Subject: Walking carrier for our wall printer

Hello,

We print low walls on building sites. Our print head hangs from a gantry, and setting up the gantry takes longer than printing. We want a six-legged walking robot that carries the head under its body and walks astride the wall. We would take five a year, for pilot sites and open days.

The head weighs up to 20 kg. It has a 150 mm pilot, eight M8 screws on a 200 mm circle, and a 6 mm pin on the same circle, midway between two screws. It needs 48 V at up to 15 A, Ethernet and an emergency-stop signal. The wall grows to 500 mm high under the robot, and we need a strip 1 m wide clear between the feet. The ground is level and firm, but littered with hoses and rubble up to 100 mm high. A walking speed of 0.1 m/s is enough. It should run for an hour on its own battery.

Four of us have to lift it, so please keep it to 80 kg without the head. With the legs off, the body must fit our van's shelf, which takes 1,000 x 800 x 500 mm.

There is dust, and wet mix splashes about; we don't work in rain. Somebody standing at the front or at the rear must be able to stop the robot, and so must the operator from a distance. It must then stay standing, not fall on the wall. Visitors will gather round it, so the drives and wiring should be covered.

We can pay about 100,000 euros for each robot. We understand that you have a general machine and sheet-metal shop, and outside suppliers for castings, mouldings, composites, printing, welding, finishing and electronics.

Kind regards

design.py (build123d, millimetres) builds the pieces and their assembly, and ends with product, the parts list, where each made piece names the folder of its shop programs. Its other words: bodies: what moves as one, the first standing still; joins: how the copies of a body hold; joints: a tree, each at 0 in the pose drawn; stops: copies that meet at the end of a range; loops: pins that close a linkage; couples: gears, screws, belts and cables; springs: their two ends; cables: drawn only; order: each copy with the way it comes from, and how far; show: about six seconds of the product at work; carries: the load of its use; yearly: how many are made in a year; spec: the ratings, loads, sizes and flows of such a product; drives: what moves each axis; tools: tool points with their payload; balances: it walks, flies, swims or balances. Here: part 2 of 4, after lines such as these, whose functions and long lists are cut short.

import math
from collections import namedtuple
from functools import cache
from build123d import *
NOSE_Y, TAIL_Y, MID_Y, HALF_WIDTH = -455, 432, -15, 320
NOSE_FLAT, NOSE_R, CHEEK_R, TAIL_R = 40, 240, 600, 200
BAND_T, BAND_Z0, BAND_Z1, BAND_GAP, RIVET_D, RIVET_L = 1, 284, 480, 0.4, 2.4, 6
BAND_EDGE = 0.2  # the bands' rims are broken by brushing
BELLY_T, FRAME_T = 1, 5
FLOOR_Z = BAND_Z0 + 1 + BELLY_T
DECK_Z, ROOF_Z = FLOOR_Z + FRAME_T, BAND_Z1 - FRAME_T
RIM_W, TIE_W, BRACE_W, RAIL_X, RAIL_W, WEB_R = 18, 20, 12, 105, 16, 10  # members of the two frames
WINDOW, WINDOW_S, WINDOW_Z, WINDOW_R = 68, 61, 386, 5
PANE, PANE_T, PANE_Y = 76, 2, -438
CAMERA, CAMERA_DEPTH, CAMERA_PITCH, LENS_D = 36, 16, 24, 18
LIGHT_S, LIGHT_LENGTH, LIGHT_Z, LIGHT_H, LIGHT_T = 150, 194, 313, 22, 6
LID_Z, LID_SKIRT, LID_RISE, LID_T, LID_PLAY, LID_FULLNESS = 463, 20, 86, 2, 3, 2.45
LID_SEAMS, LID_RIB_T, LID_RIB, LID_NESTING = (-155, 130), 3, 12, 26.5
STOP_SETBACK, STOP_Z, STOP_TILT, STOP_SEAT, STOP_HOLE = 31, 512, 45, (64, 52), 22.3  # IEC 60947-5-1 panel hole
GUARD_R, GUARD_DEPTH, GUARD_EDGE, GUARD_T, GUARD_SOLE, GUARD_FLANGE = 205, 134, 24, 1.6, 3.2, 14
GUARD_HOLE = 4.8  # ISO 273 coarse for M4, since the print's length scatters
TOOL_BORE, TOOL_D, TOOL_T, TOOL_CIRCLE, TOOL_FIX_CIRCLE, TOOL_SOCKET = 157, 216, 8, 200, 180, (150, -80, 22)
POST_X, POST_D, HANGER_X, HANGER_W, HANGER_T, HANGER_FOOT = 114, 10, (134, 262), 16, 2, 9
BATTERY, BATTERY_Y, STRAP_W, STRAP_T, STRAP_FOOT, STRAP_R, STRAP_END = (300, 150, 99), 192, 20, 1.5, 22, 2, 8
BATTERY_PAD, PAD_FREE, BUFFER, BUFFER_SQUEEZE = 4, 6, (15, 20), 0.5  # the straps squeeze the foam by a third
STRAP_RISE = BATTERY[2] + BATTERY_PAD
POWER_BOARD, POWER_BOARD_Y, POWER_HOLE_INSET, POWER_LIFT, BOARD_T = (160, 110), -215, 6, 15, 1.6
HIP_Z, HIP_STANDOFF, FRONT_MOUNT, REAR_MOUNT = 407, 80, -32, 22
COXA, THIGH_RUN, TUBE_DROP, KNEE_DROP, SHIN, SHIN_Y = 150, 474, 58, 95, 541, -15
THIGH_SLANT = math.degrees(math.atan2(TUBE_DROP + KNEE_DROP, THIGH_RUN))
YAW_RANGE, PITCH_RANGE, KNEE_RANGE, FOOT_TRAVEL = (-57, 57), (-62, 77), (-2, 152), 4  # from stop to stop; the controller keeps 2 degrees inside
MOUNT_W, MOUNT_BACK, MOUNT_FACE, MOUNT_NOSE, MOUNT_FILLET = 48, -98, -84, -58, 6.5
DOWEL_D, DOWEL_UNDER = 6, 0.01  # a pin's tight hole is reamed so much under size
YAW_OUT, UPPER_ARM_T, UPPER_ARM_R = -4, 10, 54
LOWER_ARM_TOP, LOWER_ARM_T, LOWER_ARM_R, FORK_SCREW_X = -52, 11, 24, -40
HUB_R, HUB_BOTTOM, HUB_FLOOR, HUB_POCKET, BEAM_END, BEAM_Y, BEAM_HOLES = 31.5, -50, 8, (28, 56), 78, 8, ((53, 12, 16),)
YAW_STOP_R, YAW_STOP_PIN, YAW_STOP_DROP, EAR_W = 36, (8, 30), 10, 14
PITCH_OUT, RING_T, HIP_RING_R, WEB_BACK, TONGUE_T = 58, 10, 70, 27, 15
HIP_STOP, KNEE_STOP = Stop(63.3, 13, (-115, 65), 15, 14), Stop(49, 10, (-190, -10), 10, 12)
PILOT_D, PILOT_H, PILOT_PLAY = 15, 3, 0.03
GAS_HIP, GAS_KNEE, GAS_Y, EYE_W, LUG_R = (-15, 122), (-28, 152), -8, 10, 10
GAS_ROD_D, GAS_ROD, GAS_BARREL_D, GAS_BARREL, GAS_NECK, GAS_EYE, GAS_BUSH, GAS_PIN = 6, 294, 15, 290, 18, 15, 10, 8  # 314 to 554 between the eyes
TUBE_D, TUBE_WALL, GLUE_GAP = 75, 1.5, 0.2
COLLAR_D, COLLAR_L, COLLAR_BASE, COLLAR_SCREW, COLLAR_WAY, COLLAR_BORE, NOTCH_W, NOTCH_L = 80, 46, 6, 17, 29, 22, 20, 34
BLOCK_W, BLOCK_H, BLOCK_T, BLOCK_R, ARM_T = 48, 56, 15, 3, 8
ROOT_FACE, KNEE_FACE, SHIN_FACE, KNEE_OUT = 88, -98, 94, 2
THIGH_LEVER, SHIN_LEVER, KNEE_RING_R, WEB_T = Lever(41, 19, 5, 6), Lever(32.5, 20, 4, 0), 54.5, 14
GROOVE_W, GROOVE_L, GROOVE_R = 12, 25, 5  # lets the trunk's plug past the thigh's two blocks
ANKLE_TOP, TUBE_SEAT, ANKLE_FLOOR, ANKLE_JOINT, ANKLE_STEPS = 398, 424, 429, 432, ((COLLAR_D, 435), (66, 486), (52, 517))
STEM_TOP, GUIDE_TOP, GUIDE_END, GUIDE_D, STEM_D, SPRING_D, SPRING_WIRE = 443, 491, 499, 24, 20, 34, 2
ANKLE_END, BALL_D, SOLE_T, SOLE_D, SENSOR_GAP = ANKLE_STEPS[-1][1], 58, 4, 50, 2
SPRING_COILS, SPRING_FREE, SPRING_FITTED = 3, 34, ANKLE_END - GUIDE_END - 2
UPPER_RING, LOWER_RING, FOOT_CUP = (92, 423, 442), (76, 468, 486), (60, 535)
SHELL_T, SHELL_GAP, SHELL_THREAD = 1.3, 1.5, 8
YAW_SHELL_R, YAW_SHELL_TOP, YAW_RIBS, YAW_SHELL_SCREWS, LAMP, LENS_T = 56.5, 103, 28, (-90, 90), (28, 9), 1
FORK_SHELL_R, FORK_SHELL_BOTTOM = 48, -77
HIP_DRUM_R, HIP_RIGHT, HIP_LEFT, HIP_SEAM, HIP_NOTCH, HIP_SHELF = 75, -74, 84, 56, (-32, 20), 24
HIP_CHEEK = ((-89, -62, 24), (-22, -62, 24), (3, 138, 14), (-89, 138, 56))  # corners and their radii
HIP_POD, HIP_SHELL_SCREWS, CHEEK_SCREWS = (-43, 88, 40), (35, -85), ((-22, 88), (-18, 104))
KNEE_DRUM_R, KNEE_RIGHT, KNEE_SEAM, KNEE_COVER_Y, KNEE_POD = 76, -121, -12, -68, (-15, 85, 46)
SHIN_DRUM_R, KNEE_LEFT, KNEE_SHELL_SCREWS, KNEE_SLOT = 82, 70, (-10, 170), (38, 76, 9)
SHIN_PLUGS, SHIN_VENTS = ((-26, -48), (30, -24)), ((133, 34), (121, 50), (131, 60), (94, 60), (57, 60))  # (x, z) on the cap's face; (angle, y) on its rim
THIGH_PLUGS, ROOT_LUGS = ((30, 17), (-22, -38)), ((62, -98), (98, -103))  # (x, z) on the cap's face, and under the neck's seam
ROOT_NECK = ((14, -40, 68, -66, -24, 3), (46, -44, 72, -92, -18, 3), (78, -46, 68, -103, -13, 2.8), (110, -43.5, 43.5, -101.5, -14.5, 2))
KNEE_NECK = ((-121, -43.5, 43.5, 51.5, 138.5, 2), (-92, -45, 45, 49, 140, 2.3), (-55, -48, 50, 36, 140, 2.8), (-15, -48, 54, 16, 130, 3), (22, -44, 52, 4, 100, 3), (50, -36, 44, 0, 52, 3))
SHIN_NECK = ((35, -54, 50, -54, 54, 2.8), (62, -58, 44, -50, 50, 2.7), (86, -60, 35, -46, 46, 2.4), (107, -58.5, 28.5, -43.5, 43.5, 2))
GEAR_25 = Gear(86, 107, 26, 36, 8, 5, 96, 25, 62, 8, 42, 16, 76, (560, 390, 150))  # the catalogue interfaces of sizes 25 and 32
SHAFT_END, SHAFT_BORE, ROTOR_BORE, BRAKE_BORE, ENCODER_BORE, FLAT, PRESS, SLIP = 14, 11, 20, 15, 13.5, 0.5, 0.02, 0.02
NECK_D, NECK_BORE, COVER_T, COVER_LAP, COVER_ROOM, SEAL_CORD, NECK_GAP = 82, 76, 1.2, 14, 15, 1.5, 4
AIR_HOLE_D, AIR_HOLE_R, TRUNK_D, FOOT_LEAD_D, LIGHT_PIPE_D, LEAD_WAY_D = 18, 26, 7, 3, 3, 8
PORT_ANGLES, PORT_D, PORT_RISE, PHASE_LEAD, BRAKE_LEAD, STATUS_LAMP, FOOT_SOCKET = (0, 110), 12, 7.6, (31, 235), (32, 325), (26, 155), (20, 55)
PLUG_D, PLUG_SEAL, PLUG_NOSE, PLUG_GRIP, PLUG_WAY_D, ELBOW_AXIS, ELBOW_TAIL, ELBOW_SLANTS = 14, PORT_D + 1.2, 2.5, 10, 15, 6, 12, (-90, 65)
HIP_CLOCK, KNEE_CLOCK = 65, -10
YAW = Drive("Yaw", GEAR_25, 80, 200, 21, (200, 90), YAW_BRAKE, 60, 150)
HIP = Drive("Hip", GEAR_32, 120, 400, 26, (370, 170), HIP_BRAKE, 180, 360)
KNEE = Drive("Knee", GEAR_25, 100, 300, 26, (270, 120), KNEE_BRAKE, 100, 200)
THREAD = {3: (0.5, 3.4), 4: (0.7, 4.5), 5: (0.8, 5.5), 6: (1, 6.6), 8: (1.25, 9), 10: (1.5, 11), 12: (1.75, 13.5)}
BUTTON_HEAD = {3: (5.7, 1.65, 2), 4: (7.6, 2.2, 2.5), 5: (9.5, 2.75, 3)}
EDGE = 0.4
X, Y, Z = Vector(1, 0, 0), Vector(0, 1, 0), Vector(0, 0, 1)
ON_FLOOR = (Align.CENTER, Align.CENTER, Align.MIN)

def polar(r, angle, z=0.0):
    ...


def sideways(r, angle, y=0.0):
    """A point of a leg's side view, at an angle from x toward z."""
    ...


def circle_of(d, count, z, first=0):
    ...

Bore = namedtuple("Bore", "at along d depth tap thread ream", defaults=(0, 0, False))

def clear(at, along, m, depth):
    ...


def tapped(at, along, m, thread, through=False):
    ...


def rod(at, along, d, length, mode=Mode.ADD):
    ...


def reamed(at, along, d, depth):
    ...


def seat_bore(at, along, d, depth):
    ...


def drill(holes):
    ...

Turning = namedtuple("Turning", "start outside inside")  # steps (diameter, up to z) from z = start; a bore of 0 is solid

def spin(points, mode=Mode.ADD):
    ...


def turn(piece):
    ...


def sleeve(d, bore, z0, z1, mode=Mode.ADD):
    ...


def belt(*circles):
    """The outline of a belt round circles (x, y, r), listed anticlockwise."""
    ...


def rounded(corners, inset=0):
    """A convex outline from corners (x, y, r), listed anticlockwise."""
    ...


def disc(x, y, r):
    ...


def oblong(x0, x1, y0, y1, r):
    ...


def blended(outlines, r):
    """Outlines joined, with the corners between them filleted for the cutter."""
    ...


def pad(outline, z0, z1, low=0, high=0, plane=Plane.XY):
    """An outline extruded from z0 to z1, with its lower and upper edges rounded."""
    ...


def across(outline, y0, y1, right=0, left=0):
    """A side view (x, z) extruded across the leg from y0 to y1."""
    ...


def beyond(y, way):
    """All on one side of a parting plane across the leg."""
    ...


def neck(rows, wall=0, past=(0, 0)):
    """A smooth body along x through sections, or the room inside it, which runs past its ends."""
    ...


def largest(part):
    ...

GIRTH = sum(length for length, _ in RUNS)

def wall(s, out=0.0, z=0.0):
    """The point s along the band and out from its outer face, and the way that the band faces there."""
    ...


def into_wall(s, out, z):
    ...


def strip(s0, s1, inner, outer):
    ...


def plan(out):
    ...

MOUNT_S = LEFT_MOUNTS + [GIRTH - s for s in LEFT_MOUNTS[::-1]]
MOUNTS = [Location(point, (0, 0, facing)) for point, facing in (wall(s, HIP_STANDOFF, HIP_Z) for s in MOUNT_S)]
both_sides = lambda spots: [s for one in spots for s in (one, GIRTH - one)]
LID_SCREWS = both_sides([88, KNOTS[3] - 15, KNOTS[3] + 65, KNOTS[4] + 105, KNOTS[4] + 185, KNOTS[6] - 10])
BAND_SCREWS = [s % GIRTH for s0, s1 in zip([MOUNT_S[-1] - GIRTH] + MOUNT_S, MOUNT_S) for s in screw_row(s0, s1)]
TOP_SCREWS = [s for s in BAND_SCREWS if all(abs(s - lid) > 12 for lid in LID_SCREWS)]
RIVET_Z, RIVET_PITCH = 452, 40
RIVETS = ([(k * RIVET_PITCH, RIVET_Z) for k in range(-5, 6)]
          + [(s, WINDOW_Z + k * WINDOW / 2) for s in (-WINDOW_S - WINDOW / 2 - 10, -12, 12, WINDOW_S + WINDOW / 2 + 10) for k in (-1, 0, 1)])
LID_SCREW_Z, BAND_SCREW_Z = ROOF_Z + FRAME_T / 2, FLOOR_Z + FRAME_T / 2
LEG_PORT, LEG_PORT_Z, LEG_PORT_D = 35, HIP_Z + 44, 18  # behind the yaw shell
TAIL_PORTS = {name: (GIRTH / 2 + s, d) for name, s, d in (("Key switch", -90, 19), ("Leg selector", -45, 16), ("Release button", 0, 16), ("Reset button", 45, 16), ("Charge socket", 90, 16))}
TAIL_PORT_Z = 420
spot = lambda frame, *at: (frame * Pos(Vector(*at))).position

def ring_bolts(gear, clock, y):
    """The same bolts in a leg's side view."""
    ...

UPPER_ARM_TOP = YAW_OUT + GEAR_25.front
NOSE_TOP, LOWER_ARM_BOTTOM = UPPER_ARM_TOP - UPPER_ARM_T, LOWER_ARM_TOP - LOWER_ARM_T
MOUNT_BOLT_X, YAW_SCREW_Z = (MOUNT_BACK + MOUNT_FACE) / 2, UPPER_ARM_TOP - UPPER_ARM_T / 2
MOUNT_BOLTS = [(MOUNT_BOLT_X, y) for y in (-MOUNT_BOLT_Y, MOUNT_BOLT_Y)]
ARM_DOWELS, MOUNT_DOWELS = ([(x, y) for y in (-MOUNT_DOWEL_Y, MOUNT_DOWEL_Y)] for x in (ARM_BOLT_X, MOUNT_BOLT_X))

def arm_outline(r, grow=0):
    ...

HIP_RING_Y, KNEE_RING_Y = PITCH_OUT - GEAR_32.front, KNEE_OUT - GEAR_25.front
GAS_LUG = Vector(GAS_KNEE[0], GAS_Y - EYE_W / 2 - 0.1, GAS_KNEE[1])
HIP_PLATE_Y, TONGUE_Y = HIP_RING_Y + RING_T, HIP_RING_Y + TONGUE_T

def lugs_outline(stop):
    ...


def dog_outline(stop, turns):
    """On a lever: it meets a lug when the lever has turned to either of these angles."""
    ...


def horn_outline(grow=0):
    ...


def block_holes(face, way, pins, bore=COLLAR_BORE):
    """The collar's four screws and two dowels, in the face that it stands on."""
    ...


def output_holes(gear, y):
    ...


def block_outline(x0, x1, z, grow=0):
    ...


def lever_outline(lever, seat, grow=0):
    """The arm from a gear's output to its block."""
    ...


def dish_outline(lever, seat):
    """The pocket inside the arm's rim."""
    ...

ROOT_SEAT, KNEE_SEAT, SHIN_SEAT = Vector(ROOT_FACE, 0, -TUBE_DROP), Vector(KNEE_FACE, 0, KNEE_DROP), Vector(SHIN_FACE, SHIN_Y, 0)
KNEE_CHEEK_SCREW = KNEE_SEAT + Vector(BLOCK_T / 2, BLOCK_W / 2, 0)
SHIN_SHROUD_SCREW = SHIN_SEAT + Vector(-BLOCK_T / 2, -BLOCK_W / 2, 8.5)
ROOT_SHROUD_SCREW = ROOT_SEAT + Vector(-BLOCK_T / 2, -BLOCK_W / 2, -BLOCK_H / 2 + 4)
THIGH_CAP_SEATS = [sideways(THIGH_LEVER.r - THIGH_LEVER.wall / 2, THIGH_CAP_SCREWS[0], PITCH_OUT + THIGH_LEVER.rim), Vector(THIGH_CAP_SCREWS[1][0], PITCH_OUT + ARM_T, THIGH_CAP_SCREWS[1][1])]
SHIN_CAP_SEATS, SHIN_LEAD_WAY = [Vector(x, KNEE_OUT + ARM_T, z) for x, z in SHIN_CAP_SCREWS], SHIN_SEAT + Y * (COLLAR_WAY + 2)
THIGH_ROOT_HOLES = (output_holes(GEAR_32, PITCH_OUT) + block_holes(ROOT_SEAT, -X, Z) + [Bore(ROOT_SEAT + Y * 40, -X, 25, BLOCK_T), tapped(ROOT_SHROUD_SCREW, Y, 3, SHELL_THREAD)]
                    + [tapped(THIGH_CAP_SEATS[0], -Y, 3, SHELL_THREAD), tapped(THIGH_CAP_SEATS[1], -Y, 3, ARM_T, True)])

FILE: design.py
SHIN_ROOT_HOLES = (output_holes(GEAR_25, KNEE_OUT) + block_holes(SHIN_SEAT, -X, Y) + [Bore(Y * (KNEE_OUT - PILOT_H), Y, LEAD_WAY_D, ARM_T + PILOT_H), tapped(SHIN_SHROUD_SCREW, Y, 3, SHELL_THREAD)]
                   + [tapped(p, -Y, 3, ARM_T, True) for p in SHIN_CAP_SEATS] + [Bore(SHIN_LEAD_WAY, -X, LEAD_WAY_D, BLOCK_T)])
KNEE_CARRIER_HOLES = ([tapped(p, Y, GEAR_25.bolt, RING_T, True) for p in ring_bolts(GEAR_25, KNEE_CLOCK, KNEE_RING_Y)]
                      + block_holes(KNEE_SEAT, X, Z, COLLAR_BORE - 3) + [tapped(KNEE_CHEEK_SCREW, -Y, 3, SHELL_THREAD), tapped(GAS_LUG, -Y, 6, GAS_LUG.Y - KNEE_RING_Y, True)]
                      + [tapped(sideways(KNEE_RING_R, a, KNEE_RING_Y + RING_T / 2), sideways(-1, a), 3, SHELL_THREAD) for a in KNEE_SHELL_SCREWS])
THIGH_TURNS, SHIN_TURNS = [a + THIGH_SLANT for a in PITCH_RANGE], [-a - THIGH_SLANT for a in KNEE_RANGE]


def lever(size, seat, y, stop, turns, holes):
    with BuildPart() as bracket:
        add(across(lever_outline(size, seat), y, y + size.rim))
        add(across(dish_outline(size, seat), y + ARM_T, y + size.rim), mode=Mode.SUBTRACT)
        add(across(block_outline(seat.X - BLOCK_T, seat.X, seat.Z), seat.Y - BLOCK_W / 2, y))
        add(across(dog_outline(stop, turns), y - stop.dog, y))
        rod(Y * y, -Y, PILOT_D - PILOT_PLAY, PILOT_H)
        chamfer([e for e in bracket.edges().filter_by(GeomType.CIRCLE) if (e.arc_center - Y * (y - PILOT_H)).length < 0.01], EDGE)
        drill(holes)
    return bracket.part


GROOVE_FLOOR = PLUG_WAY_D / 2 - COLLAR_WAY


def plug_groove(seat):
    """In a block's side, in line with the collar's hole for the trunk."""
    outline = oblong(seat.X - GROOVE_L, seat.X + GROOVE_L, seat.Z - GROOVE_W / 2, seat.Z + GROOVE_W / 2, GROOVE_R)
    add(across(outline, -BLOCK_W / 2, GROOVE_FLOOR), mode=Mode.SUBTRACT)


def make_thigh_root():
    bracket = lever(THIGH_LEVER, ROOT_SEAT, PITCH_OUT, HIP_STOP, THIGH_TURNS, THIGH_ROOT_HOLES)
    with BuildPart() as root:
        add(bracket)
        plug_groove(ROOT_SEAT)
    return root.part


def make_shin_root():
    return lever(SHIN_LEVER, SHIN_SEAT, KNEE_OUT, KNEE_STOP, SHIN_TURNS, SHIN_ROOT_HOLES)


def lug_outline(grow=0):
    return belt((*GAS_KNEE, LUG_R + grow), (-42, 88, 18 + grow))


def web_outline():
    top, low, x = KNEE_DROP + BLOCK_H / 2 - BLOCK_R, KNEE_DROP - BLOCK_H / 2 + BLOCK_R, KNEE_FACE + BLOCK_R
    return belt((x, low, BLOCK_R), (-28, 34, 10), (2, 38, 10), (x + BLOCK_T - 2 * BLOCK_R, top, BLOCK_R), (x, top, BLOCK_R))


def thick_web_outline():
    return web_outline() - disc(0, 0, KNEE_RING_R - 2)


def carrier_outline():
    return blended([disc(0, 0, KNEE_RING_R), web_outline(), lug_outline()], 10)


def make_knee_carrier():
    """The ring that takes the knee gear, its two stops, the block for the thigh's collar and the lug for the gas spring."""
    face = KNEE_RING_Y + RING_T
    with BuildPart() as carrier:
        add(across(carrier_outline(), KNEE_RING_Y, face))
        add(across(thick_web_outline(), face, KNEE_RING_Y + WEB_T))
        add(across(lugs_outline(KNEE_STOP), face, face + KNEE_STOP.high))
        add(across(block_outline(KNEE_FACE, KNEE_FACE + BLOCK_T, KNEE_DROP), face, BLOCK_W / 2))
        rod(GAS_LUG, -Y, 2 * LUG_R, 2)
        seat_bore(Y * KNEE_RING_Y, Y, GEAR_25.nose + PILOT_PLAY, RING_T)
        plug_groove(KNEE_SEAT)
        drill(KNEE_CARRIER_HOLES)
    return carrier.part


SOCKET_D = TUBE_D + 2 * GLUE_GAP
COLLAR_TURNING = Turning(0, [(COLLAR_D, COLLAR_L)], [(COLLAR_BORE, COLLAR_BASE), (SOCKET_D, COLLAR_L)])
COLLAR_SCREWS = [Vector(x, y, COLLAR_BASE) for x in (-COLLAR_SCREW, COLLAR_SCREW) for y in (-COLLAR_SCREW, COLLAR_SCREW)]
COLLAR_HOLES = ([clear(p, -Z, 6, COLLAR_BASE) for p in COLLAR_SCREWS] + [Bore(p, -Z, PLUG_WAY_D, COLLAR_BASE) for p in circle_of(2 * COLLAR_WAY, 4, COLLAR_BASE)]
                + [reamed(p, Z, DOWEL_D + SLIP, COLLAR_BASE) for p in circle_of(2 * COLLAR_SCREW, 2, 0)])


def notches(z0, z1):
    with Locations((0, 0, z0)):
        Box(2 * COLLAR_D, NOTCH_W, z1 - z0, align=ON_FLOOR, mode=Mode.SUBTRACT)


def make_collar():
    with BuildPart() as collar:
        turn(COLLAR_TURNING)
        notches(COLLAR_L - NOTCH_L, COLLAR_L)
        drill(COLLAR_HOLES)
    return collar.part


HOLDER_T = 3
THIGH_TUBE = THIGH_RUN + KNEE_FACE - ROOT_FACE - 2 * COLLAR_BASE
SHIN_TUBE = TUBE_SEAT - SHIN_FACE - COLLAR_BASE


def make_tube(length):
    with BuildPart() as tube:
        sleeve(TUBE_D, TUBE_D - 2 * TUBE_WALL, 0, length)
    return tube.part


def make_gas_rod():
    with BuildPart() as piston:
        rod(-Y * EYE_W / 2, Y, GAS_EYE, EYE_W)
        rod(X * 6, X, GAS_ROD_D, GAS_ROD - 6)
        rod(-Y * EYE_W / 2, Y, GAS_BUSH, EYE_W, Mode.SUBTRACT)
    return piston.part


def make_gas_barrel():
    with BuildPart() as barrel:
        rod(-Y * EYE_W / 2, Y, GAS_EYE, EYE_W)
        rod(-X * 6, -X, GAS_PIN, GAS_NECK)
        rod(-X * GAS_NECK, -X, GAS_BARREL_D, GAS_BARREL - GAS_NECK)
        rod(-X * GAS_BARREL, X, GAS_ROD_D + 0.1, GAS_BARREL - GAS_NECK - 2, Mode.SUBTRACT)
        rod(-Y * EYE_W / 2, Y, GAS_BUSH, EYE_W, Mode.SUBTRACT)
    return barrel.part


def make_eye_bush():
    with BuildPart() as bush:
        sleeve(GAS_BUSH + 2 * PRESS, GAS_PIN + 0.05, -EYE_W / 2, EYE_W / 2)  # ISO 2795, 8 x 10 x 10
    return bush.part


# ================================================================ foot (z along the shin, from the knee axis)
(_, FLANGE_END), (ANKLE_D, ANKLE_WAIST), ANKLE_BORE, ANKLE_BOLT_CIRCLE = *ANKLE_STEPS[:2], 62, 73.4
ANKLE_COLLAR_TURNING = Turning(ANKLE_TOP, [(COLLAR_D, ANKLE_JOINT)], [(SOCKET_D, TUBE_SEAT), (ANKLE_BORE, ANKLE_FLOOR - HOLDER_T), (ANKLE_D, ANKLE_JOINT)])
ANKLE_TURNING = Turning(ANKLE_FLOOR, [(ANKLE_D - 0.15, ANKLE_JOINT), *ANKLE_STEPS], [(ANKLE_BORE, ANKLE_WAIST - 3), (46, GUIDE_TOP), (GUIDE_D, GUIDE_END), (47, ANKLE_END)])
RING_SCREW_Z, RING_SCREW_ANGLE, ANKLE_NOTCH = 428, 70, 24
ANKLE_BOLTS = circle_of(ANKLE_BOLT_CIRCLE, 4, FLANGE_END, 45)  # under the upper ring
ANKLE_HOLES = [clear(p, -Z, 4, FLANGE_END - ANKLE_JOINT) for p in ANKLE_BOLTS]
ANKLE_COLLAR_HOLES = ([tapped(polar(COLLAR_D / 2, RING_SCREW_ANGLE, RING_SCREW_Z), polar(-1, RING_SCREW_ANGLE), 3, (COLLAR_D - ANKLE_D) / 2 + 0.2, True)]
                      + [tapped((p.X, p.Y, ANKLE_JOINT), -Z, 4, 5.5) for p in ANKLE_BOLTS])
BUSH_TURNING = Turning(GUIDE_TOP, [(GUIDE_D + 0.06, GUIDE_END), (SPRING_D + 4, GUIDE_END + 2)], [(STEM_D, GUIDE_END + 2)])
PLUNGER_TURNING = Turning(STEM_TOP, [(STEM_D - 0.2, ANKLE_END), (SOLE_D, ANKLE_END + SOLE_T)], [(0, ANKLE_END + SOLE_T)])
PLUNGER_HOLES = [tapped((0, 0, STEM_TOP), Z, 5, 10), tapped((0, 0, ANKLE_END + SOLE_T), -Z, 12, 21)._replace(depth=60)]  # M12 foot stud
PISTON_TOP, PISTON_T = STEM_TOP - 3, 5
PISTON_TURNING = Turning(PISTON_TOP, [(ANKLE_BORE - 0.3, PISTON_TOP + PISTON_T), (GUIDE_D + 2, GUIDE_TOP - FOOT_TRAVEL)], [(0, STEM_TOP), (STEM_D, GUIDE_TOP - FOOT_TRAVEL)])
PISTON_HOLES = [Bore(p, Z, 12, PISTON_T) for p in circle_of(42, 6, PISTON_TOP)] + [clear(Z * PISTON_TOP, Z, 5, STEM_TOP - PISTON_TOP)]
SENSOR_TIP, SENSOR_L = PISTON_TOP - BUTTON_HEAD[5][1] - SENSOR_GAP, 30


def make_ankle_collar():
    with BuildPart() as collar:
        turn(ANKLE_COLLAR_TURNING)
        notches(ANKLE_TOP, ANKLE_TOP + ANKLE_NOTCH)
        drill(ANKLE_COLLAR_HOLES)
    return collar.part


def make_ankle():
    """The foot's case; it is unbolted from its collar with plunger, spring and sensor."""
    with BuildPart() as ankle:
        turn(ANKLE_TURNING)
        drill(ANKLE_HOLES)
    return ankle.part


def make_foot_bush():
    with BuildPart() as bush:
        turn(BUSH_TURNING)
    return bush.part


def make_plunger():
    with BuildPart() as plunger:
        turn(PLUNGER_TURNING)
        drill(PLUNGER_HOLES)
    return plunger.part


def make_guide_piston():
    """Guides the stem 54 above the bush, so that a push from the side does not jam it; its hub is the outer stop."""
    with BuildPart() as piston:
        turn(PISTON_TURNING)
        drill(PISTON_HOLES)
    return piston.part


def make_foot_spring():
    with BuildPart() as spring:
        sleeve(SPRING_D, SPRING_D - 2 * SPRING_WIRE, 0, SPRING_FITTED)
    return spring.part


def make_sensor_holder():
    with BuildPart() as holder:
        sleeve(ANKLE_D - 0.5, 8.1, ANKLE_FLOOR - HOLDER_T, ANKLE_FLOOR)
        sleeve(14, 8.1, ANKLE_FLOOR - 12, ANKLE_FLOOR - HOLDER_T)
    return holder.part


def make_foot_sensor():
    with BuildPart() as sensor:
        rod((0, 0, SENSOR_TIP), -Z, 8, SENSOR_L)
        rod((0, 0, SENSOR_TIP - SENSOR_L), -Z, 10, 6)
    return sensor.part


def make_ball_foot():
    top = ANKLE_END + SOLE_T
    with BuildPart() as ball:
        with Locations((0, 0, SHIN)):
            Sphere(BALL_D / 2)
        split(bisect_by=Plane.XY.offset(top))
        rod((0, 0, top), -Z, 12, 18)
    return ball.part


def make_foot_cup():
    d, end = FOOT_CUP
    top = ANKLE_END + SOLE_T
    with BuildPart() as cup:
        spin([(SOLE_D / 2 + 0.1, ANKLE_END + 1), (d / 2 - 1.5, ANKLE_END + 1), (d / 2, ANKLE_END + 2.5), (d / 2, end), (BALL_D / 2 - 0.3, end), (BALL_D / 2 - 1.8, top + 8), (SOLE_D / 2 - 2, top), (SOLE_D / 2 + 0.1, top)])
    return cup.part


def make_upper_ring():
    d, z0, z1 = UPPER_RING
    with BuildPart() as ring:
        add(pad(disc(0, 0, d / 2), z0, z1, 2, 2))
        rod(polar(COLLAR_D / 2, RING_SCREW_ANGLE, RING_SCREW_Z), polar(1, RING_SCREW_ANGLE), 9, 9.5)
        rod((0, 0, z0), Z, COLLAR_D + 0.6, z1 - z0 - 2, Mode.SUBTRACT)
        rod((0, 0, z0), Z, LOWER_RING[0] + 1, z1 - z0, Mode.SUBTRACT)
        drill([clear(polar(COLLAR_D / 2 + 9.5, RING_SCREW_ANGLE, RING_SCREW_Z), polar(-1, RING_SCREW_ANGLE), 3, 11)])
    return ring.part


def make_lower_ring():
    d, z0, z1 = LOWER_RING
    with BuildPart() as ring:
        add(pad(disc(0, 0, d / 2), z0, z1 + 2, 2, 2))
        rod((0, 0, z0), Z, ANKLE_D + 0.2, z1 - z0, Mode.SUBTRACT)
        rod((0, 0, z0), Z, FOOT_CUP[0] + 1, z1 - z0 + 2, Mode.SUBTRACT)
    return ring.part


# ================================================================ shells of a leg
def hollow(skin, room, wells):
    """A shell, with a boss and a sunk M3 screw hole from each (seat, way out, length) to its skin."""
    add(skin)
    add(room.cut(*(Solid.make_cylinder(5.25, length, Plane(seat, z_dir=out)) for seat, out, length in wells)), mode=Mode.SUBTRACT)
    for seat, out, length in wells:
        rod(seat + out * SHELL_T, out, 7, length, Mode.SUBTRACT)
        rod(seat, out, THREAD[3][1], SHELL_T, Mode.SUBTRACT)


LAMP_AT = polar(*STATUS_LAMP)
YAW_PORT_Z = YAW_OUT + YAW.board + PORT_RISE


def port_seat(angle, z, slant=0):
    """On a drive cover's port, with x slanting down round the cover."""
    return Location(Plane(polar(NECK_D / 2 + COVER_T, angle, z), x_dir=polar(1, angle + 90).rotate(Axis((0, 0, 0), polar(1, angle)), -slant), z_dir=polar(1, angle)))


ELBOWS = [port_seat(a, YAW_PORT_Z, slant) for a, slant in zip(PORT_ANGLES, ELBOW_SLANTS)]
YAW_IN, YAW_EXIT = Vector(-42, 36, 52), spot(ELBOWS[0], 0, 0, ELBOW_AXIS)


def lamp_outline(grow=0):
    with BuildSketch() as slot:
        with Locations(LAMP_AT * 0.6):
            SlotOverall(LAMP[0] + 2 * grow, LAMP[1] + 2 * grow, rotation=STATUS_LAMP[1])
    return slot.sketch


def make_yaw_shell():
    r, z0 = YAW_SHELL_R, NOSE_TOP + 1
    with BuildPart() as shell:
        add(pad(disc(0, 0, r), z0, YAW_SHELL_TOP, high=12))
        with BuildSketch() as spokes:
            with PolarLocations(r - 3, YAW_RIBS, 180 / YAW_RIBS):
                Rectangle(12, 6)
        add(pad(spokes.sketch, 26, YAW_SHELL_TOP) & pad(disc(0, 0, r + 1.2), 26, YAW_SHELL_TOP - 1, high=11))
        add(pad(disc(0, 0, r - SHELL_T), z0, YAW_SHELL_TOP - SHELL_T, high=12 - SHELL_T), mode=Mode.SUBTRACT)
        for a in YAW_SHELL_SCREWS:
            rod(polar(UPPER_ARM_R, a, YAW_SCREW_Z), polar(1, a), 8, r - UPPER_ARM_R)
            drill([clear(polar(r, a, YAW_SCREW_Z), polar(-1, a), 3, 4)])
        add(pad(arm_outline(UPPER_ARM_R, 0.5) & oblong(-90, -15, -60, 60, 1), z0, UPPER_ARM_TOP + 0.5), mode=Mode.SUBTRACT)
        add(pad(lamp_outline(2), YAW_SHELL_TOP - LENS_T - 1.2, YAW_SHELL_TOP - 0.5))
        add(pad(lamp_outline(0.1), YAW_SHELL_TOP - LENS_T, YAW_SHELL_TOP), mode=Mode.SUBTRACT)
        add(pad(lamp_outline(-1.5), YAW_SHELL_TOP - 3, YAW_SHELL_TOP), mode=Mode.SUBTRACT)
        rod(YAW_EXIT, Z, PLUG_WAY_D + 1, 20, Mode.SUBTRACT)
        rod(YAW_IN + X * 16, -X, PLUG_WAY_D + 5, 32, Mode.SUBTRACT)
    return largest(shell.part)


def make_lamp_lens():
    with BuildPart() as lens:
        add(pad(lamp_outline(), 0, LENS_T))
    return lens.part


def make_fork_shell():
    tail, top = MOUNT_FACE + MOUNT_FILLET, LOWER_ARM_TOP - 1
    body = lambda w: pad(belt((0, 0, FORK_SHELL_R - w), (-110, 0, 34 - w)), FORK_SHELL_BOTTOM + w, top - w, 10 - w, 4 - w)
    with BuildPart() as shell:
        hollow(body(0), body(SHELL_T), [(Vector(FORK_SCREW_X, 0, LOWER_ARM_BOTTOM), -Z, 20)])
        split(bisect_by=Plane.YZ.offset(tail))
        add(pad(belt((0, 0, LOWER_ARM_R + 0.5), (tail - 1, 0, MOUNT_W / 2 + 0.6)), LOWER_ARM_BOTTOM, top), mode=Mode.SUBTRACT)
        rod(Z * LOWER_ARM_BOTTOM, Z, 2 * YAW_STOP_R + EAR_W + 1, LOWER_ARM_T, Mode.SUBTRACT)
    return largest(shell.part)


HIP_PORT_Y = PITCH_OUT - HIP.board - PORT_RISE
HIP_CABLE_IN = Vector(-51, HIP_NOTCH[0] - 1, 95)


def hip_skin(w):
    """Drum, right cheek, pod and shelf; the origin is on the pitch axis."""
    end = HIP_SEAM + w
    with BuildPart() as skin:
        add(across(disc(0, 0, HIP_DRUM_R - w), HIP_RIGHT + w, end, 12 - w))
        add(across(rounded(HIP_CHEEK, w), HIP_RIGHT - 5 + w, HIP_NOTCH[0] - w, 9 - w, 6 - w))
        add(across(disc(*HIP_POD[:2], HIP_POD[2] - 4 - w), HIP_RIGHT - 9 + w, HIP_RIGHT + 10, 3.5 - w))
        add(across(oblong(-87 + w, -20, -60 + w, HIP_SHELF - w, 20 - w), HIP_RIGHT + 16, end))
    return skin.part


def make_hip_shell():
    with BuildPart() as shell:
        hollow(hip_skin(0), hip_skin(SHELL_T), [(sideways(HIP_RING_R, a, HIP_RING_Y + RING_T / 2), sideways(1, a), 10) for a in HIP_SHELL_SCREWS])
        add(across(oblong(-100, -66, HUB_BOTTOM - 1, YAW_OUT + 8, 3), -1, HIP_SEAM), mode=Mode.SUBTRACT)  # the yaw hub's beam
        add(across(horn_outline(5), HIP_RING_Y - 1, HIP_SEAM), mode=Mode.SUBTRACT)
        add(across(oblong(8, 80, 0, 80, 2), GAS_Y - 5, GAS_Y + 5), mode=Mode.SUBTRACT)  # the gas spring's rod dips in here with the thigh down
        add(across(oblong(-66, -57, -32, 10, 4), HIP_RIGHT - 6, HIP_RIGHT + 4), mode=Mode.SUBTRACT)  # vent
        rod(sideways(HIP_DRUM_R - 12, HIP_CLOCK, HIP_PORT_Y), sideways(1, HIP_CLOCK), PLUG_WAY_D, 20, Mode.SUBTRACT)
        rod(HIP_CABLE_IN + Y * 4, -Y, PLUG_WAY_D + 7, 8, Mode.SUBTRACT)
    return largest(shell.part)


def cap_outline(w):
    return belt((0, 0, HIP_DRUM_R - w), (75, -72, 21 - w), (75, -42, 21 - w))


def make_hip_cheek():
    body = lambda w: across(rounded(HIP_CHEEK, w), HIP_NOTCH[1] + w, HIP_LEFT - 2 - w, 5 - w, 9 - w)
    with BuildPart() as cheek:
        hollow(body(0), body(SHELL_T), [(Vector(x, HIP_PLATE_Y, z), Y, 60) for x, z in CHEEK_SCREWS])
        split(bisect_by=Plane.XY.offset(HIP_SHELF + 0.5))
        add(across(disc(0, 0, HIP_DRUM_R + SHELL_GAP), 0, 100), mode=Mode.SUBTRACT)
        add(across(horn_outline(1), 0, HIP_PLATE_Y - 0.5), mode=Mode.SUBTRACT)
        add(across(cap_outline(-SHELL_GAP).rotate(Axis.Z, PITCH_RANGE[1] + THIGH_SLANT + 1), HIP_SEAM, 100), mode=Mode.SUBTRACT)
    return largest(cheek.part)


@cache
def root_skin(w):
    """The thigh's cap and neck."""
    with BuildPart() as body:
        add(across(cap_outline(w), HIP_SEAM + SHELL_GAP - w, HIP_LEFT - w, left=12 - w))
        add(neck(ROOT_NECK, w, (0, -w)))
    return body.part


def root_cover(side, wells):
    hollow(root_skin(0).fuse(*(across(disc(x, z, 5), -4, 4) for x, z in ROOT_LUGS)), root_skin(SHELL_T), wells)
    add(beyond(0.2 * side, -side), mode=Mode.SUBTRACT)
    add(across(disc(0, 0, HIP_DRUM_R + SHELL_GAP), -100, HIP_SEAM + SHELL_GAP), mode=Mode.SUBTRACT)
    rod(ROOT_SEAT - X, X, COLLAR_D + 0.4, 40, Mode.SUBTRACT)


def make_thigh_cap():
    with BuildPart() as cap:
        root_cover(1, [(seat, Y, 30) for seat in THIGH_CAP_SEATS])
        add(across(lever_outline(THIGH_LEVER, ROOT_SEAT, 0.5), 0, PITCH_OUT), mode=Mode.SUBTRACT)
        drill([Bore(Vector(x, HIP_LEFT, z), -Y, PORT_D, 3) for x, z in THIGH_PLUGS])
    return largest(cap.part)


ROOT_CABLE_BEND, ROOT_CABLE_WAY = Vector(76, -COLLAR_WAY, -49), sideways(1, 75)


def make_thigh_shroud():
    with BuildPart() as shroud:
        root_cover(-1, [(ROOT_SHROUD_SCREW, -Y, 30)])
        rod(ROOT_CABLE_BEND + ROOT_CABLE_WAY * 10, ROOT_CABLE_WAY, PLUG_WAY_D, 35, Mode.SUBTRACT)
    return largest(shroud.part)


KNEE_PORT_Y = KNEE_OUT - KNEE.board - PORT_RISE


@cache
def knee_skin(w):
    """The thigh's side of the knee: drum, drop-shaped cover, pod, neck and the fin over the gas spring's lug."""
    with BuildPart() as body:
        add(across(disc(0, 0, KNEE_DRUM_R - 1 - w), KNEE_COVER_Y - 14, KNEE_SEAM + 4))
        add(across(belt((0, 0, KNEE_DRUM_R - w), (*KNEE_POD[:2], KNEE_POD[2] - w)), KNEE_RIGHT + w, KNEE_COVER_Y - w, 14 - w, 5 - w))
        add(across(disc(*KNEE_POD[:2], KNEE_POD[2] - 10 - w), KNEE_RIGHT - 4 + w, -20, 3.5 - w))
        add(neck(KNEE_NECK, 1.3 * w, (-w, 0)))
        add(across(lug_outline(3 - w), KNEE_RING_Y - 3 + w, GAS_LUG.Y - 0.5 + w))
    return body.part


def knee_cover(side, wells):
    hollow(knee_skin(0), knee_skin(SHELL_T), wells)
    add(beyond(0.2 * side, -side), mode=Mode.SUBTRACT)
    add(across(disc(0, 0, SHIN_DRUM_R + SHELL_GAP), KNEE_SEAM, 100), mode=Mode.SUBTRACT)
    add(across(disc(*KNEE_SLOT), KNEE_SEAM, 100), mode=Mode.SUBTRACT)
    rod(KNEE_SEAT + X, -X, COLLAR_D + 0.4, 40, Mode.SUBTRACT)


def make_knee_shell():
    with BuildPart() as shell:
        knee_cover(-1, [(sideways(KNEE_RING_R, a, KNEE_RING_Y + RING_T / 2), sideways(1, a), 30) for a in KNEE_SHELL_SCREWS])
        add(across(lug_outline(0.8), KNEE_RING_Y - 0.5, 0), mode=Mode.SUBTRACT)
    return largest(shell.part)


def make_knee_cheek():
    with BuildPart() as cheek:
        knee_cover(1, [(KNEE_CHEEK_SCREW, Y, 30)])
    return largest(cheek.part)


@cache
def shin_skin(w):
    """The shin's drum and neck."""
    with BuildPart() as body:
        add(across(disc(0, 0, SHIN_DRUM_R - w), KNEE_SEAM + 3 - w, KNEE_LEFT - w, left=18 - w))
        add(neck(SHIN_NECK, w, (0, -w)))
    return body.part


def shin_cover(side, wells):
    hollow(shin_skin(0), shin_skin(SHELL_T), wells)
    add(beyond(SHIN_Y + 0.2 * side, -side), mode=Mode.SUBTRACT)
    add(across(disc(0, 0, KNEE_DRUM_R + SHELL_GAP), -100, KNEE_SEAM + 3), mode=Mode.SUBTRACT)
    rod(SHIN_SEAT - X, X, COLLAR_D + 0.4, 40, Mode.SUBTRACT)


def make_shin_cap():
    with BuildPart() as cap:
        shin_cover(1, [(seat, Y, 70) for seat in SHIN_CAP_SEATS])
        drill([Bore(Vector(x, KNEE_LEFT, z), -Y, PORT_D, 3) for x, z in SHIN_PLUGS] + [Bore(sideways(SHIN_DRUM_R, a, y), sideways(-1, a), 4, 6) for a, y in SHIN_VENTS])
    return largest(cap.part)


def make_shin_shroud():
    with BuildPart() as shroud:
        shin_cover(-1, [(SHIN_SHROUD_SCREW, -Y, 30)])
    return largest(shroud.part)


# ================================================================ frame
CENTRE = Vector(0, MID_Y)
on_mounts = lambda z, spots=MOUNT_BOLTS: [spot(frame, x, y, z - HIP_Z) for frame in MOUNTS for x, y in spots]
mount_dowels = lambda z: on_mounts(z, MOUNT_DOWELS)
TIES = [round(spot(frame, MOUNT_BOLT_X, 0, 0).Y) for frame in MOUNTS[:3]]
POSTS = [CENTRE + X * x for x in (-POST_X, POST_X)]
HANGER_FEET, HANGER_HEADS = ([CENTRE + X * (side * x) for side in (-1, 1)] for x in HANGER_X)
BUFFERS = [Vector(side * ((BATTERY[0] + BUFFER[0]) / 2 - BUFFER_SQUEEZE), BATTERY_Y) for side in (-1, 1)]
TOOL_SCREWS = [CENTRE + p for p in circle_of(TOOL_FIX_CIRCLE, 4, 0, 22.5)]
GUARD_SCREW_R = GUARD_R + GUARD_FLANGE / 2
GUARD_ANGLES = [a * math.degrees(math.acos(RAIL_X / GUARD_SCREW_R)) for a in (-1, 0, 1)]
GUARD_SCREWS = [CENTRE + polar(GUARD_SCREW_R, a + half) for half in (0, 180) for a in GUARD_ANGLES]
STRAP_SPAN = BATTERY[1] + 2 * STRAP_T + STRAP_FOOT + 6
STRAP_SCREWS = [Vector(x, BATTERY_Y + y * STRAP_SPAN / 2) for x in (-RAIL_X, RAIL_X) for y in (-1, 1)]
BOARD_SCREWS = [Vector(x * (POWER_BOARD[0] / 2 - POWER_HOLE_INSET), y * (POWER_BOARD[1] / 2 - POWER_HOLE_INSET)) for x in (-1, 1) for y in (-1, 1)]
Unit = namedtuple("Unit", "bought size places grams")
UNITS = {
    "Computer": Unit("fanless computer 24 V 25 W with 3 CAN ports, Ethernet and Wi-Fi", (100, 120, 45), [(-180, -125)], 450),
    "Contactor": Unit("contactor 48 V DC 150 A, coil 24 V 2 W, with switched precharge", (46, 56, 58), [(225, 50), (225, 150)], 200),
    "Main fuse": Unit("fuse holder with MIDI fuse 60 A 58 V", (30, 50, 28), [(225, 245)], 60),
    "Dump resistor": Unit("aluminium-clad resistor 6.8 ohm, 100 W, 500 W for 5 s", (40, 66, 24), [(205, -185)], 110),
    "Safety relay": Unit("two-channel safety relay 24 V 2 W, three contacts, watched reset", (45, 90, 60), [(-225, 75)], 160),
    "Radio stop": Unit("radio stop receiver 24 V 1 W", (50, 70, 28), [(-225, 215)], 90),
    "Inertial sensor": Unit("six-axis inertial sensor 24 V 0.5 W, RS-422", (36, 46, 16), [(-165, 45)], 30),
}
unit_screws = lambda unit: [Y * (way * (unit.size[1] / 2 - 8)) for way in (-1, 1)]
UNIT_SCREWS = [Vector(*place) + p for unit in UNITS.values() for place in unit.places for p in unit_screws(unit)]

def frame_outline(lower):
    """A rim and three ties from mount to mount. The lower one has two rails, a seat for the tool ring and two arms for the battery's buffers;
    the upper one has four braces, which with the bands and the belly panel close the body to a box that does not twist."""
    with BuildSketch() as windows:
        add(plan(-BAND_T - RIM_W))
        with Locations([(0, y) for y in TIES]):
            Rectangle(4 * HALF_WIDTH, TIE_W, mode=Mode.SUBTRACT)
        if lower:
            with Locations((-RAIL_X, 0), (RAIL_X, 0)):
                Rectangle(RAIL_W, 4 * HALF_WIDTH, mode=Mode.SUBTRACT)
            with Locations(CENTRE):
                Circle(TOOL_D / 2 - 4, mode=Mode.SUBTRACT)
        else:
            for frame, y in zip((MOUNTS[0], MOUNTS[2], MOUNTS[3], MOUNTS[5]), (0, -MOUNT_W / 2, MOUNT_W / 2, 0)):
                end = spot(frame, MOUNT_BOLT_X, y, 0)
                add(belt((CENTRE.X, CENTRE.Y, BRACE_W / 2), (end.X, end.Y, BRACE_W / 2)), mode=Mode.SUBTRACT)
    with BuildSketch() as outline:
        add(plan(-BAND_T))
        for window in windows.faces():
            if window.area > 3000:
                add(Face(window.outer_wire().offset_2d(-WEB_R).offset_2d(WEB_R)), mode=Mode.SUBTRACT)
        if lower:
            add(disc(CENTRE.X, CENTRE.Y, TOOL_BORE / 2), mode=Mode.SUBTRACT)
            for p in BUFFERS:
                add(belt((math.copysign(RAIL_X, p.X), p.Y, RAIL_W / 2 - 1), (p.X, p.Y, RAIL_W / 2 - 1)))
    return outline.sketch


def frame_holes(z):
    return [clear(p, Z, 8, FRAME_T) for p in on_mounts(z)] + [clear(p + Z * z, Z, 5, FRAME_T) for p in POSTS]


LOWER_FRAME_CUT = frame_holes(FLOOR_Z) + [clear(p + Z * FLOOR_Z, Z, 6, FRAME_T) for p in TOOL_SCREWS]
LOWER_FRAME_DRILLED = ([tapped(p + Z * FLOOR_Z, Z, 4, FRAME_T, True) for p in GUARD_SCREWS + STRAP_SCREWS + HANGER_FEET + BUFFERS] + [tapped(*into_wall(s, -BAND_T, BAND_SCREW_Z), 3, 6) for s in BAND_SCREWS]
                       + [reamed(p, -Z, DOWEL_D + SLIP, FRAME_T) for p in mount_dowels(DECK_Z)])
UPPER_FRAME_DRILLED = ([tapped(*into_wall(s, -BAND_T, LID_SCREW_Z), 3, 8) for s in LID_SCREWS] + [tapped(*into_wall(s, -BAND_T, LID_SCREW_Z), 3, 6) for s in TOP_SCREWS]
                       + [tapped(p + Z * ROOF_Z, Z, 4, FRAME_T, True) for p in HANGER_HEADS] + [reamed(p, Z, DOWEL_D + SLIP, FRAME_T) for p in mount_dowels(ROOF_Z)])


def make_lower_frame():
    with BuildPart() as frame:
        add(pad(frame_outline(True), FLOOR_Z, DECK_Z))
        drill(LOWER_FRAME_CUT + LOWER_FRAME_DRILLED)
    return frame.part


def make_upper_frame():
    with BuildPart() as frame:
        add(pad(frame_outline(False), ROOF_Z, BAND_Z1))
        drill(frame_holes(ROOF_Z) + UPPER_FRAME_DRILLED)
    return frame.part


BELLY_Z = FLOOR_Z - BELLY_T
BELLY_SCREWS = {8: on_mounts(0), 6: TOOL_SCREWS, 5: POSTS, 4: GUARD_SCREWS + STRAP_SCREWS + UNIT_SCREWS, 3: [p + Y * POWER_BOARD_Y for p in BOARD_SCREWS]}
BELLY_HOLES = [clear(p + Z * BELLY_Z, Z, m, BELLY_T) for m, spots in BELLY_SCREWS.items() for p in spots] + [Bore(CENTRE + Z * BELLY_Z, Z, TOOL_BORE + 0.5, BELLY_T)]
BELLY_HOLES += [Bore(Vector(*TOOL_SOCKET[:2], BELLY_Z), Z, TOOL_SOCKET[2] + 0.3, BELLY_T)]


def belly_outline():
    return plan(-BAND_T - 0.3)


def make_belly_panel():
    with BuildPart() as panel:
        add(pad(belly_outline(), BELLY_Z, FLOOR_Z))
        drill(BELLY_HOLES)
    return panel.part


POST_HOLES = [tapped((0, 0, 0), Z, 5, 12), tapped((0, 0, ROOF_Z - DECK_Z), -Z, 5, 12)]


def make_frame_post():
    with BuildPart() as post:
        rod((0, 0, 0), Z, POST_D, ROOF_Z - DECK_Z)
        drill(POST_HOLES)
    return post.part


HANGER_RISE = ROOF_Z - DECK_Z - HANGER_T
HANGER_KNEES = (HANGER_X[0] + HANGER_FOOT, HANGER_X[1] - HANGER_FOOT)


def make_hanger():
    """With its post it hangs the tool ring from the top of the middle mount; the middle of its sheet runs along these corners."""
    z0, z1 = HANGER_T / 2, HANGER_T / 2 + HANGER_RISE
    with BuildPart() as hanger:
        with BuildSketch(Plane.XZ):
            with BuildLine():
                FilletPolyline((HANGER_X[0] - 2 * HANGER_FOOT, z0), (HANGER_KNEES[0], z0), (HANGER_KNEES[1], z1), (HANGER_X[1] + 2 * HANGER_FOOT, z1), radius=STRAP_R + HANGER_T / 2)
                offset(amount=HANGER_T / 2, side=Side.BOTH, kind=Kind.INTERSECTION)
            make_face()
            with Locations((sum(HANGER_X) / 2, 0)):
                Rectangle(HANGER_X[1] - HANGER_X[0] + 2 * HANGER_FOOT, 4 * z1, mode=Mode.INTERSECT)
        extrude(amount=HANGER_W / 2, both=True)
        drill([clear((x, 0, z), Z, 4, HANGER_T) for x, z in zip(HANGER_X, (0, HANGER_RISE))])
    return hanger.part


def make_buffer():
    with BuildPart() as buffer:
        add(pad(disc(0, 0, BUFFER[0] / 2), 0, BUFFER[1], high=3))
        rod((0, 0, 0), -Z, 4, FRAME_T)
    return buffer.part


TOOL_SPIGOT, TOOL_SPIGOT_H, TOOL_OPENING = TOOL_BORE - 0.4, 4, 150
TOOL_HOLES = [tapped(p, -Z, 8, TOOL_T, True) for p in circle_of(TOOL_CIRCLE, 8, TOOL_T)] + [tapped(p - CENTRE + Z * TOOL_T, -Z, 6, TOOL_T, True) for p in TOOL_SCREWS]
TOOL_HOLES += [reamed(polar(TOOL_CIRCLE / 2, -22.5, TOOL_T), -Z, DOWEL_D, TOOL_T)]


def make_tool_ring():
    """The print head's face: a 150 opening for its pilot, a hole for its dowel, and eight M8 on a 200 circle."""
    with BuildPart() as ring:
        sleeve(TOOL_D, TOOL_OPENING, 0, TOOL_T)
        sleeve(TOOL_SPIGOT, TOOL_OPENING, TOOL_T, TOOL_T + TOOL_SPIGOT_H)
        chamfer(ring.edges().group_by(Axis.Z)[-1].sort_by(SortBy.RADIUS)[-1], EDGE)
        drill(TOOL_HOLES)
    return ring.part


def hatch_outline():
    return disc(0, 0, TOOL_SPIGOT / 2 - EDGE)


def make_tool_hatch():
    """Bonded on the tool ring's spigot, it keeps the site's dust and splashes out of the body."""
    with BuildPart() as hatch:
        add(pad(hatch_outline(), 0, BELLY_T))
    return hatch.part


def make_belly_guard():
    """One half of the round guard about the tool ring; its flange lies at z = 0. The robot sits on its thick sole."""
    with BuildPart() as guard:
        add(pad(disc(0, 0, GUARD_R), -GUARD_DEPTH, 0, GUARD_EDGE))
        add(pad(disc(0, 0, GUARD_R + GUARD_FLANGE), -3, 0))
        add(pad(disc(0, 0, GUARD_R - GUARD_T), GUARD_SOLE - GUARD_DEPTH, 1, GUARD_EDGE + GUARD_T), mode=Mode.SUBTRACT)
        rod((0, 0, 0), -Z, TOOL_D + 40, GUARD_DEPTH, Mode.SUBTRACT)
        split(bisect_by=Plane.YZ.offset(0.2))
        drill([Bore(polar(GUARD_SCREW_R, a), -Z, GUARD_HOLE, 3) for a in GUARD_ANGLES])
    return guard.part


def make_battery():
    with BuildPart() as battery:
        add(pad(oblong(-BATTERY[0] / 2, BATTERY[0] / 2, -BATTERY[1] / 2, BATTERY[1] / 2, 8), 0, BATTERY[2], high=3))
    return battery.part


def make_battery_pad():
    with BuildPart() as strip:
        Box(RAIL_W, BATTERY[1] - 20, PAD_FREE, align=ON_FLOOR)
    return strip.part


def make_battery_strap():
    """A hat section over the pack; the middle of its sheet runs along these corners."""
    y, z, foot = (BATTERY[1] + STRAP_T) / 2, STRAP_RISE + STRAP_T / 2, STRAP_SPAN / 2 + STRAP_END
    with BuildPart() as strap:
        with BuildSketch(Plane.YZ):
            with BuildLine():
                FilletPolyline((-foot, STRAP_T / 2), (-y, STRAP_T / 2), (-y, z), (y, z), (y, STRAP_T / 2), (foot, STRAP_T / 2), radius=STRAP_R + STRAP_T / 2)
                offset(amount=STRAP_T / 2, side=Side.BOTH, kind=Kind.INTERSECTION)
            make_face()
            Rectangle(2 * foot, 4 * z, mode=Mode.INTERSECT)
        extrude(amount=STRAP_W / 2, both=True)
        drill([clear((0, way * STRAP_SPAN / 2, 0), Z, 4, STRAP_T) for way in (-1, 1)])
    return strap.part


def unit_threads(unit):
    return [tapped(p, Z, 4, 7) for p in unit_screws(unit)]


def make_unit(name):
    unit = UNITS[name]
    w, l, h = unit.size
    with BuildPart() as case:
        add(pad(oblong(-w / 2, w / 2, -l / 2, l / 2, 4), 0, h, high=2))
        if name == "Computer":
            with Locations((0, 0, h - 6)), GridLocations(8, 1, w // 8 - 1, 1):
                Box(4, l, 6, align=ON_FLOOR, mode=Mode.SUBTRACT)
        drill(unit_threads(unit))
    return case.part


def make_power_board():
    with BuildPart() as board:
        Box(*POWER_BOARD, BOARD_T, align=ON_FLOOR)
        drill([Bore(p, Z, 3.2, BOARD_T) for p in BOARD_SCREWS])
    return board.part


# ================================================================ band
BAND_SPANS = dict(zip(("Nose band", "Left fore band", "Left aft band", "Tail band", "Right aft band", "Right fore band"), zip([MOUNT_S[-1] - GIRTH] + MOUNT_S, MOUNT_S)))
FORK_NOTCH = (MOUNT_W / 2 + 1.5, HIP_Z + LOWER_ARM_BOTTOM - 1, HIP_Z + UPPER_ARM_TOP + 1)
LIGHT_PORT, LIGHT_PORT_D = LIGHT_S, 6


def band_holes(s0, s1):
    """(s, z, diameter) of the round holes between two mounts."""
    holes = ([(s, BAND_SCREW_Z, THREAD[3][1]) for s in BAND_SCREWS] + [(s + LEG_PORT, LEG_PORT_Z, LEG_PORT_D) for s in MOUNT_S]
             + [(s, LIGHT_Z, LIGHT_PORT_D) for s in both_sides([LIGHT_PORT])] + [(s, TAIL_PORT_Z, d + 0.3) for s, d in TAIL_PORTS.values()]
             + [(s, LID_SCREW_Z, THREAD[3][1]) for s in LID_SCREWS + TOP_SCREWS] + [(s % GIRTH, z, RIVET_D + 0.1) for s, z in RIVETS])
    return [(s + lap, z, d) for s, z, d in holes for lap in (-GIRTH, 0) if s0 < s + lap < s1]


BAND_TOP = BAND_Z1 + 2


def facing_plane(s, out, z):
    point, facing = wall(s, out, z)
    return Plane(point, x_dir=polar(1, facing + 90), z_dir=polar(1, facing))


def make_band(name):
    s0, s1 = BAND_SPANS[name]
    half, z0, z1 = FORK_NOTCH
    with BuildPart() as band:
        add(pad(strip(s0 + BAND_GAP, s1 - BAND_GAP, -BAND_T, 0), BAND_Z0, BAND_TOP))
        for s in (s0, s1):
            add(pad(strip(s - half, s + half, -4, 2), z0, z1), mode=Mode.SUBTRACT)
        for s in (-WINDOW_S, WINDOW_S) * (s0 < 0):
            add(pad(oblong(-WINDOW / 2, WINDOW / 2, -WINDOW / 2, WINDOW / 2, WINDOW_R), -10, 2, plane=facing_plane(s, 0, WINDOW_Z)), mode=Mode.SUBTRACT)
        cut_faces = band.faces().filter_by(lambda face: face.area < BAND_T * face.outer_wire().length)
        chamfer(cut_faces.edges().filter_by(lambda edge: edge.length > 2 * BAND_T), BAND_EDGE)
        drill([Bore(*into_wall(s, 0, z), d, 3) for s, z, d in band_holes(s0, s1)])
    return band.part


EYES = [Vector(x, PANE_Y, WINDOW_Z) for x in (-WINDOW_S, WINDOW_S)]
CAMERA_Y = PANE_Y + 12
CAMERA_SCREWS = [Vector(0, way * CAMERA_PITCH / 2) for way in (-1, 1)]


def make_window_frame():
    """Riveted and bonded behind the nose band: two dark hoods, each with a slot for its pane and a hole for the lens."""
    half, high, back = WINDOW_S + PANE / 2 + 3, PANE / 2 + 5, PANE_Y + PANE_T + 0.4
    with BuildPart() as frame:
        add(pad(plan(-BAND_T - 0.1), WINDOW_Z - high, WINDOW_Z + high))
        add(across(oblong(-half, half, WINDOW_Z - high - 1, WINDOW_Z + high + 1, 6), NOSE_Y, back + SHELL_T), mode=Mode.INTERSECT)
        add(pad(strip(-half - 10, half + 10, -BAND_T - 2.1, -BAND_T - 0.1), WINDOW_Z - high, RIVET_Z + 6))
        drill([Bore(*into_wall(s, -BAND_T, z), RIVET_D + 0.1, RIVET_L) for s, z in RIVETS if abs(s) < half + 5])
        for eye in EYES:
            square = lambda side, r, over=0: oblong(eye.X - side / 2, eye.X + side / 2, eye.Z - side / 2, eye.Z + side / 2 + over, r)
            add(across(square(WINDOW, WINDOW_R), NOSE_Y, PANE_Y), mode=Mode.SUBTRACT)
            add(across(square(PANE + 0.4, 3, 8), PANE_Y, back), mode=Mode.SUBTRACT)
            rod(eye, Y, LENS_D + 4, 5, Mode.SUBTRACT)
        for p in CAMERA_SCREWS:
            rod((0, PANE_Y, WINDOW_Z + p.Y), Y, 10, CAMERA_Y - PANE_Y)
            rod((0, CAMERA_Y, WINDOW_Z + p.Y), -Y, 4, 7, Mode.SUBTRACT)  # for an M3 heat-set insert
    return frame.part


def pane_outline():
    return oblong(-PANE / 2, PANE / 2, -PANE / 2, PANE / 2, 4)


def make_pane():
    with BuildPart() as pane:
        add(pad(pane_outline(), 0, PANE_T))
    return pane.part


def make_camera():
    """A stereo camera that is screwed to the bridge between the two hoods; z points forward from its back"""
    with BuildPart() as camera:
        add(pad(oblong(-WINDOW_S - CAMERA / 2, WINDOW_S + CAMERA / 2, -CAMERA / 2, CAMERA / 2, 8), 0, CAMERA_DEPTH))
        for eye in EYES:
            rod((eye.X, 0, CAMERA_DEPTH), Z, LENS_D, 7)
        drill([clear(p, Z, 3, CAMERA_DEPTH) for p in CAMERA_SCREWS])
    return camera.part


def make_light_cover():
    """The diffuser, centred on the x axis about the middle of the nose's corner."""
    r, sweep = NOSE_R + 0.1, math.degrees(LIGHT_LENGTH / NOSE_R)
    with BuildPart() as cover:
        for grow, depth, mode in ((0, LIGHT_T, Mode.ADD), (-2, LIGHT_T - 1.5, Mode.SUBTRACT)):
            with BuildSketch(Plane.XZ.rotated((0, 0, -sweep / 2 - grow / 4))) as section:
                with Locations((r, 0)):
                    RectangleRounded(2 * depth, LIGHT_H + 2 * grow, depth - 1)
            revolve(section.sketch, Axis.Z, sweep + grow / 2, mode=mode)
        Cylinder(r, 2 * LIGHT_H, mode=Mode.SUBTRACT)
    return cover.part


def make_light_strip():
    sweep = math.degrees((LIGHT_LENGTH - 14) / NOSE_R)
    with BuildPart() as lamps:
        with BuildSketch(Plane.XZ.rotated((0, 0, -sweep / 2))):
            with Locations((NOSE_R + 1.05, 0)):
                Rectangle(2, 10)
        revolve(axis=Axis.Z, revolution_arc=sweep)
        rod(X * (NOSE_R + 1), -X, LIGHT_PORT_D - 0.2, 4)  # the moulded sleeve that takes its lead through the band
    return lamps.part


def make_panel_part(d, head, high, length):
    """A round panel switch or socket; the panel's face is z = 0."""
    with BuildPart() as part:
        spin([(0, -length), (d / 2, -length), (d / 2, 0), (head / 2, 0), (head / 2, high - 1), (head / 2 - 1, high), (d / 4, high), (d / 4, 1), (0, 1)])
    return part.part


def make_panel_button(knob):
    """A 16 mm push button, or with a knob a rotary switch."""
    with BuildPart() as button:
        spin([(0, -24), (8, -24), (8, 0), (10, 0), (10, 4), (9, 5), (7, 5), (7, 4), (0, 4)])
        if knob:
            add(pad(oblong(-2.5, 2.5, -7, 7, 2), 4, 14, high=1))
    return button.part


def make_panel_nut(d):
    with BuildPart() as nut:
        with BuildSketch():
            RegularPolygon(d / 2 + 2.5, 6, major_radius=False)
            Circle(d / 2, mode=Mode.SUBTRACT)
        extrude(amount=-4)
    return nut.part


# ================================================================ lid
LID_MIDDLE = Vector(0, (NOSE_Y + TAIL_Y) / 2)
STOP_SEATS = [Plane((0, y, STOP_Z), x_dir=X, z_dir=(0, way * math.sin(math.radians(STOP_TILT)), math.cos(math.radians(STOP_TILT)))) for y, way in ((NOSE_Y + STOP_SETBACK, -1), (TAIL_Y - STOP_SETBACK, 1))]
LID_LEVELS = [NOSE_Y - 20, *LID_SEAMS, TAIL_Y + 20]


@cache
def dome(depth, below=0):
    """The lid's skin, or the room that lies so deep under it."""
    rings = [(1, -LID_SKIRT - below, 0), (1, -LID_SKIRT / 2, 0)]
    for angle in (0, 5, 13, 23, 34, 45, 56, 66, 75, 82, 87, 89.3):
        c, s = (f(math.radians(angle)) ** (2 / LID_FULLNESS) for f in (math.cos, math.sin))
        rings.append((c, LID_RISE * s, math.atan2(HALF_WIDTH * s ** (LID_FULLNESS - 1), LID_RISE * c ** (LID_FULLNESS - 1))))
    sections = []
    for size, rise, slope in rings:
        out = LID_PLAY + LID_T - depth * math.cos(slope) / size
        ring = [LID_MIDDLE + (wall(GIRTH * (k + 0.5) / 44, out)[0] - LID_MIDDLE) * size + Z * (LID_Z + LID_SKIRT + rise - depth * math.sin(slope)) for k in range(44)]
        sections.append(Wire([Edge.make_spline(ring, periodic=True, parameters=list(range(45)))]))
    return Solid.make_loft(sections)


def lid_block(y0, y1, z0=LID_Z - 10):
    return Solid.make_box(2 * HALF_WIDTH + 40, y1 - y0, 200, Plane((-HALF_WIDTH - 20, y0, z0)))


def crown(y):
    """A plane on the lid's skin, on its centre line."""
    half = (TAIL_Y - NOSE_Y) / 2 + LID_PLAY + LID_T
    high = lambda y: LID_Z + LID_SKIRT + LID_RISE * (1 - (abs(y - LID_MIDDLE.Y) / half) ** LID_FULLNESS) ** (1 / LID_FULLNESS)
    return Plane((0, y, high(y)), x_dir=X, z_dir=(0, high(y - 1) - high(y + 1), 2))
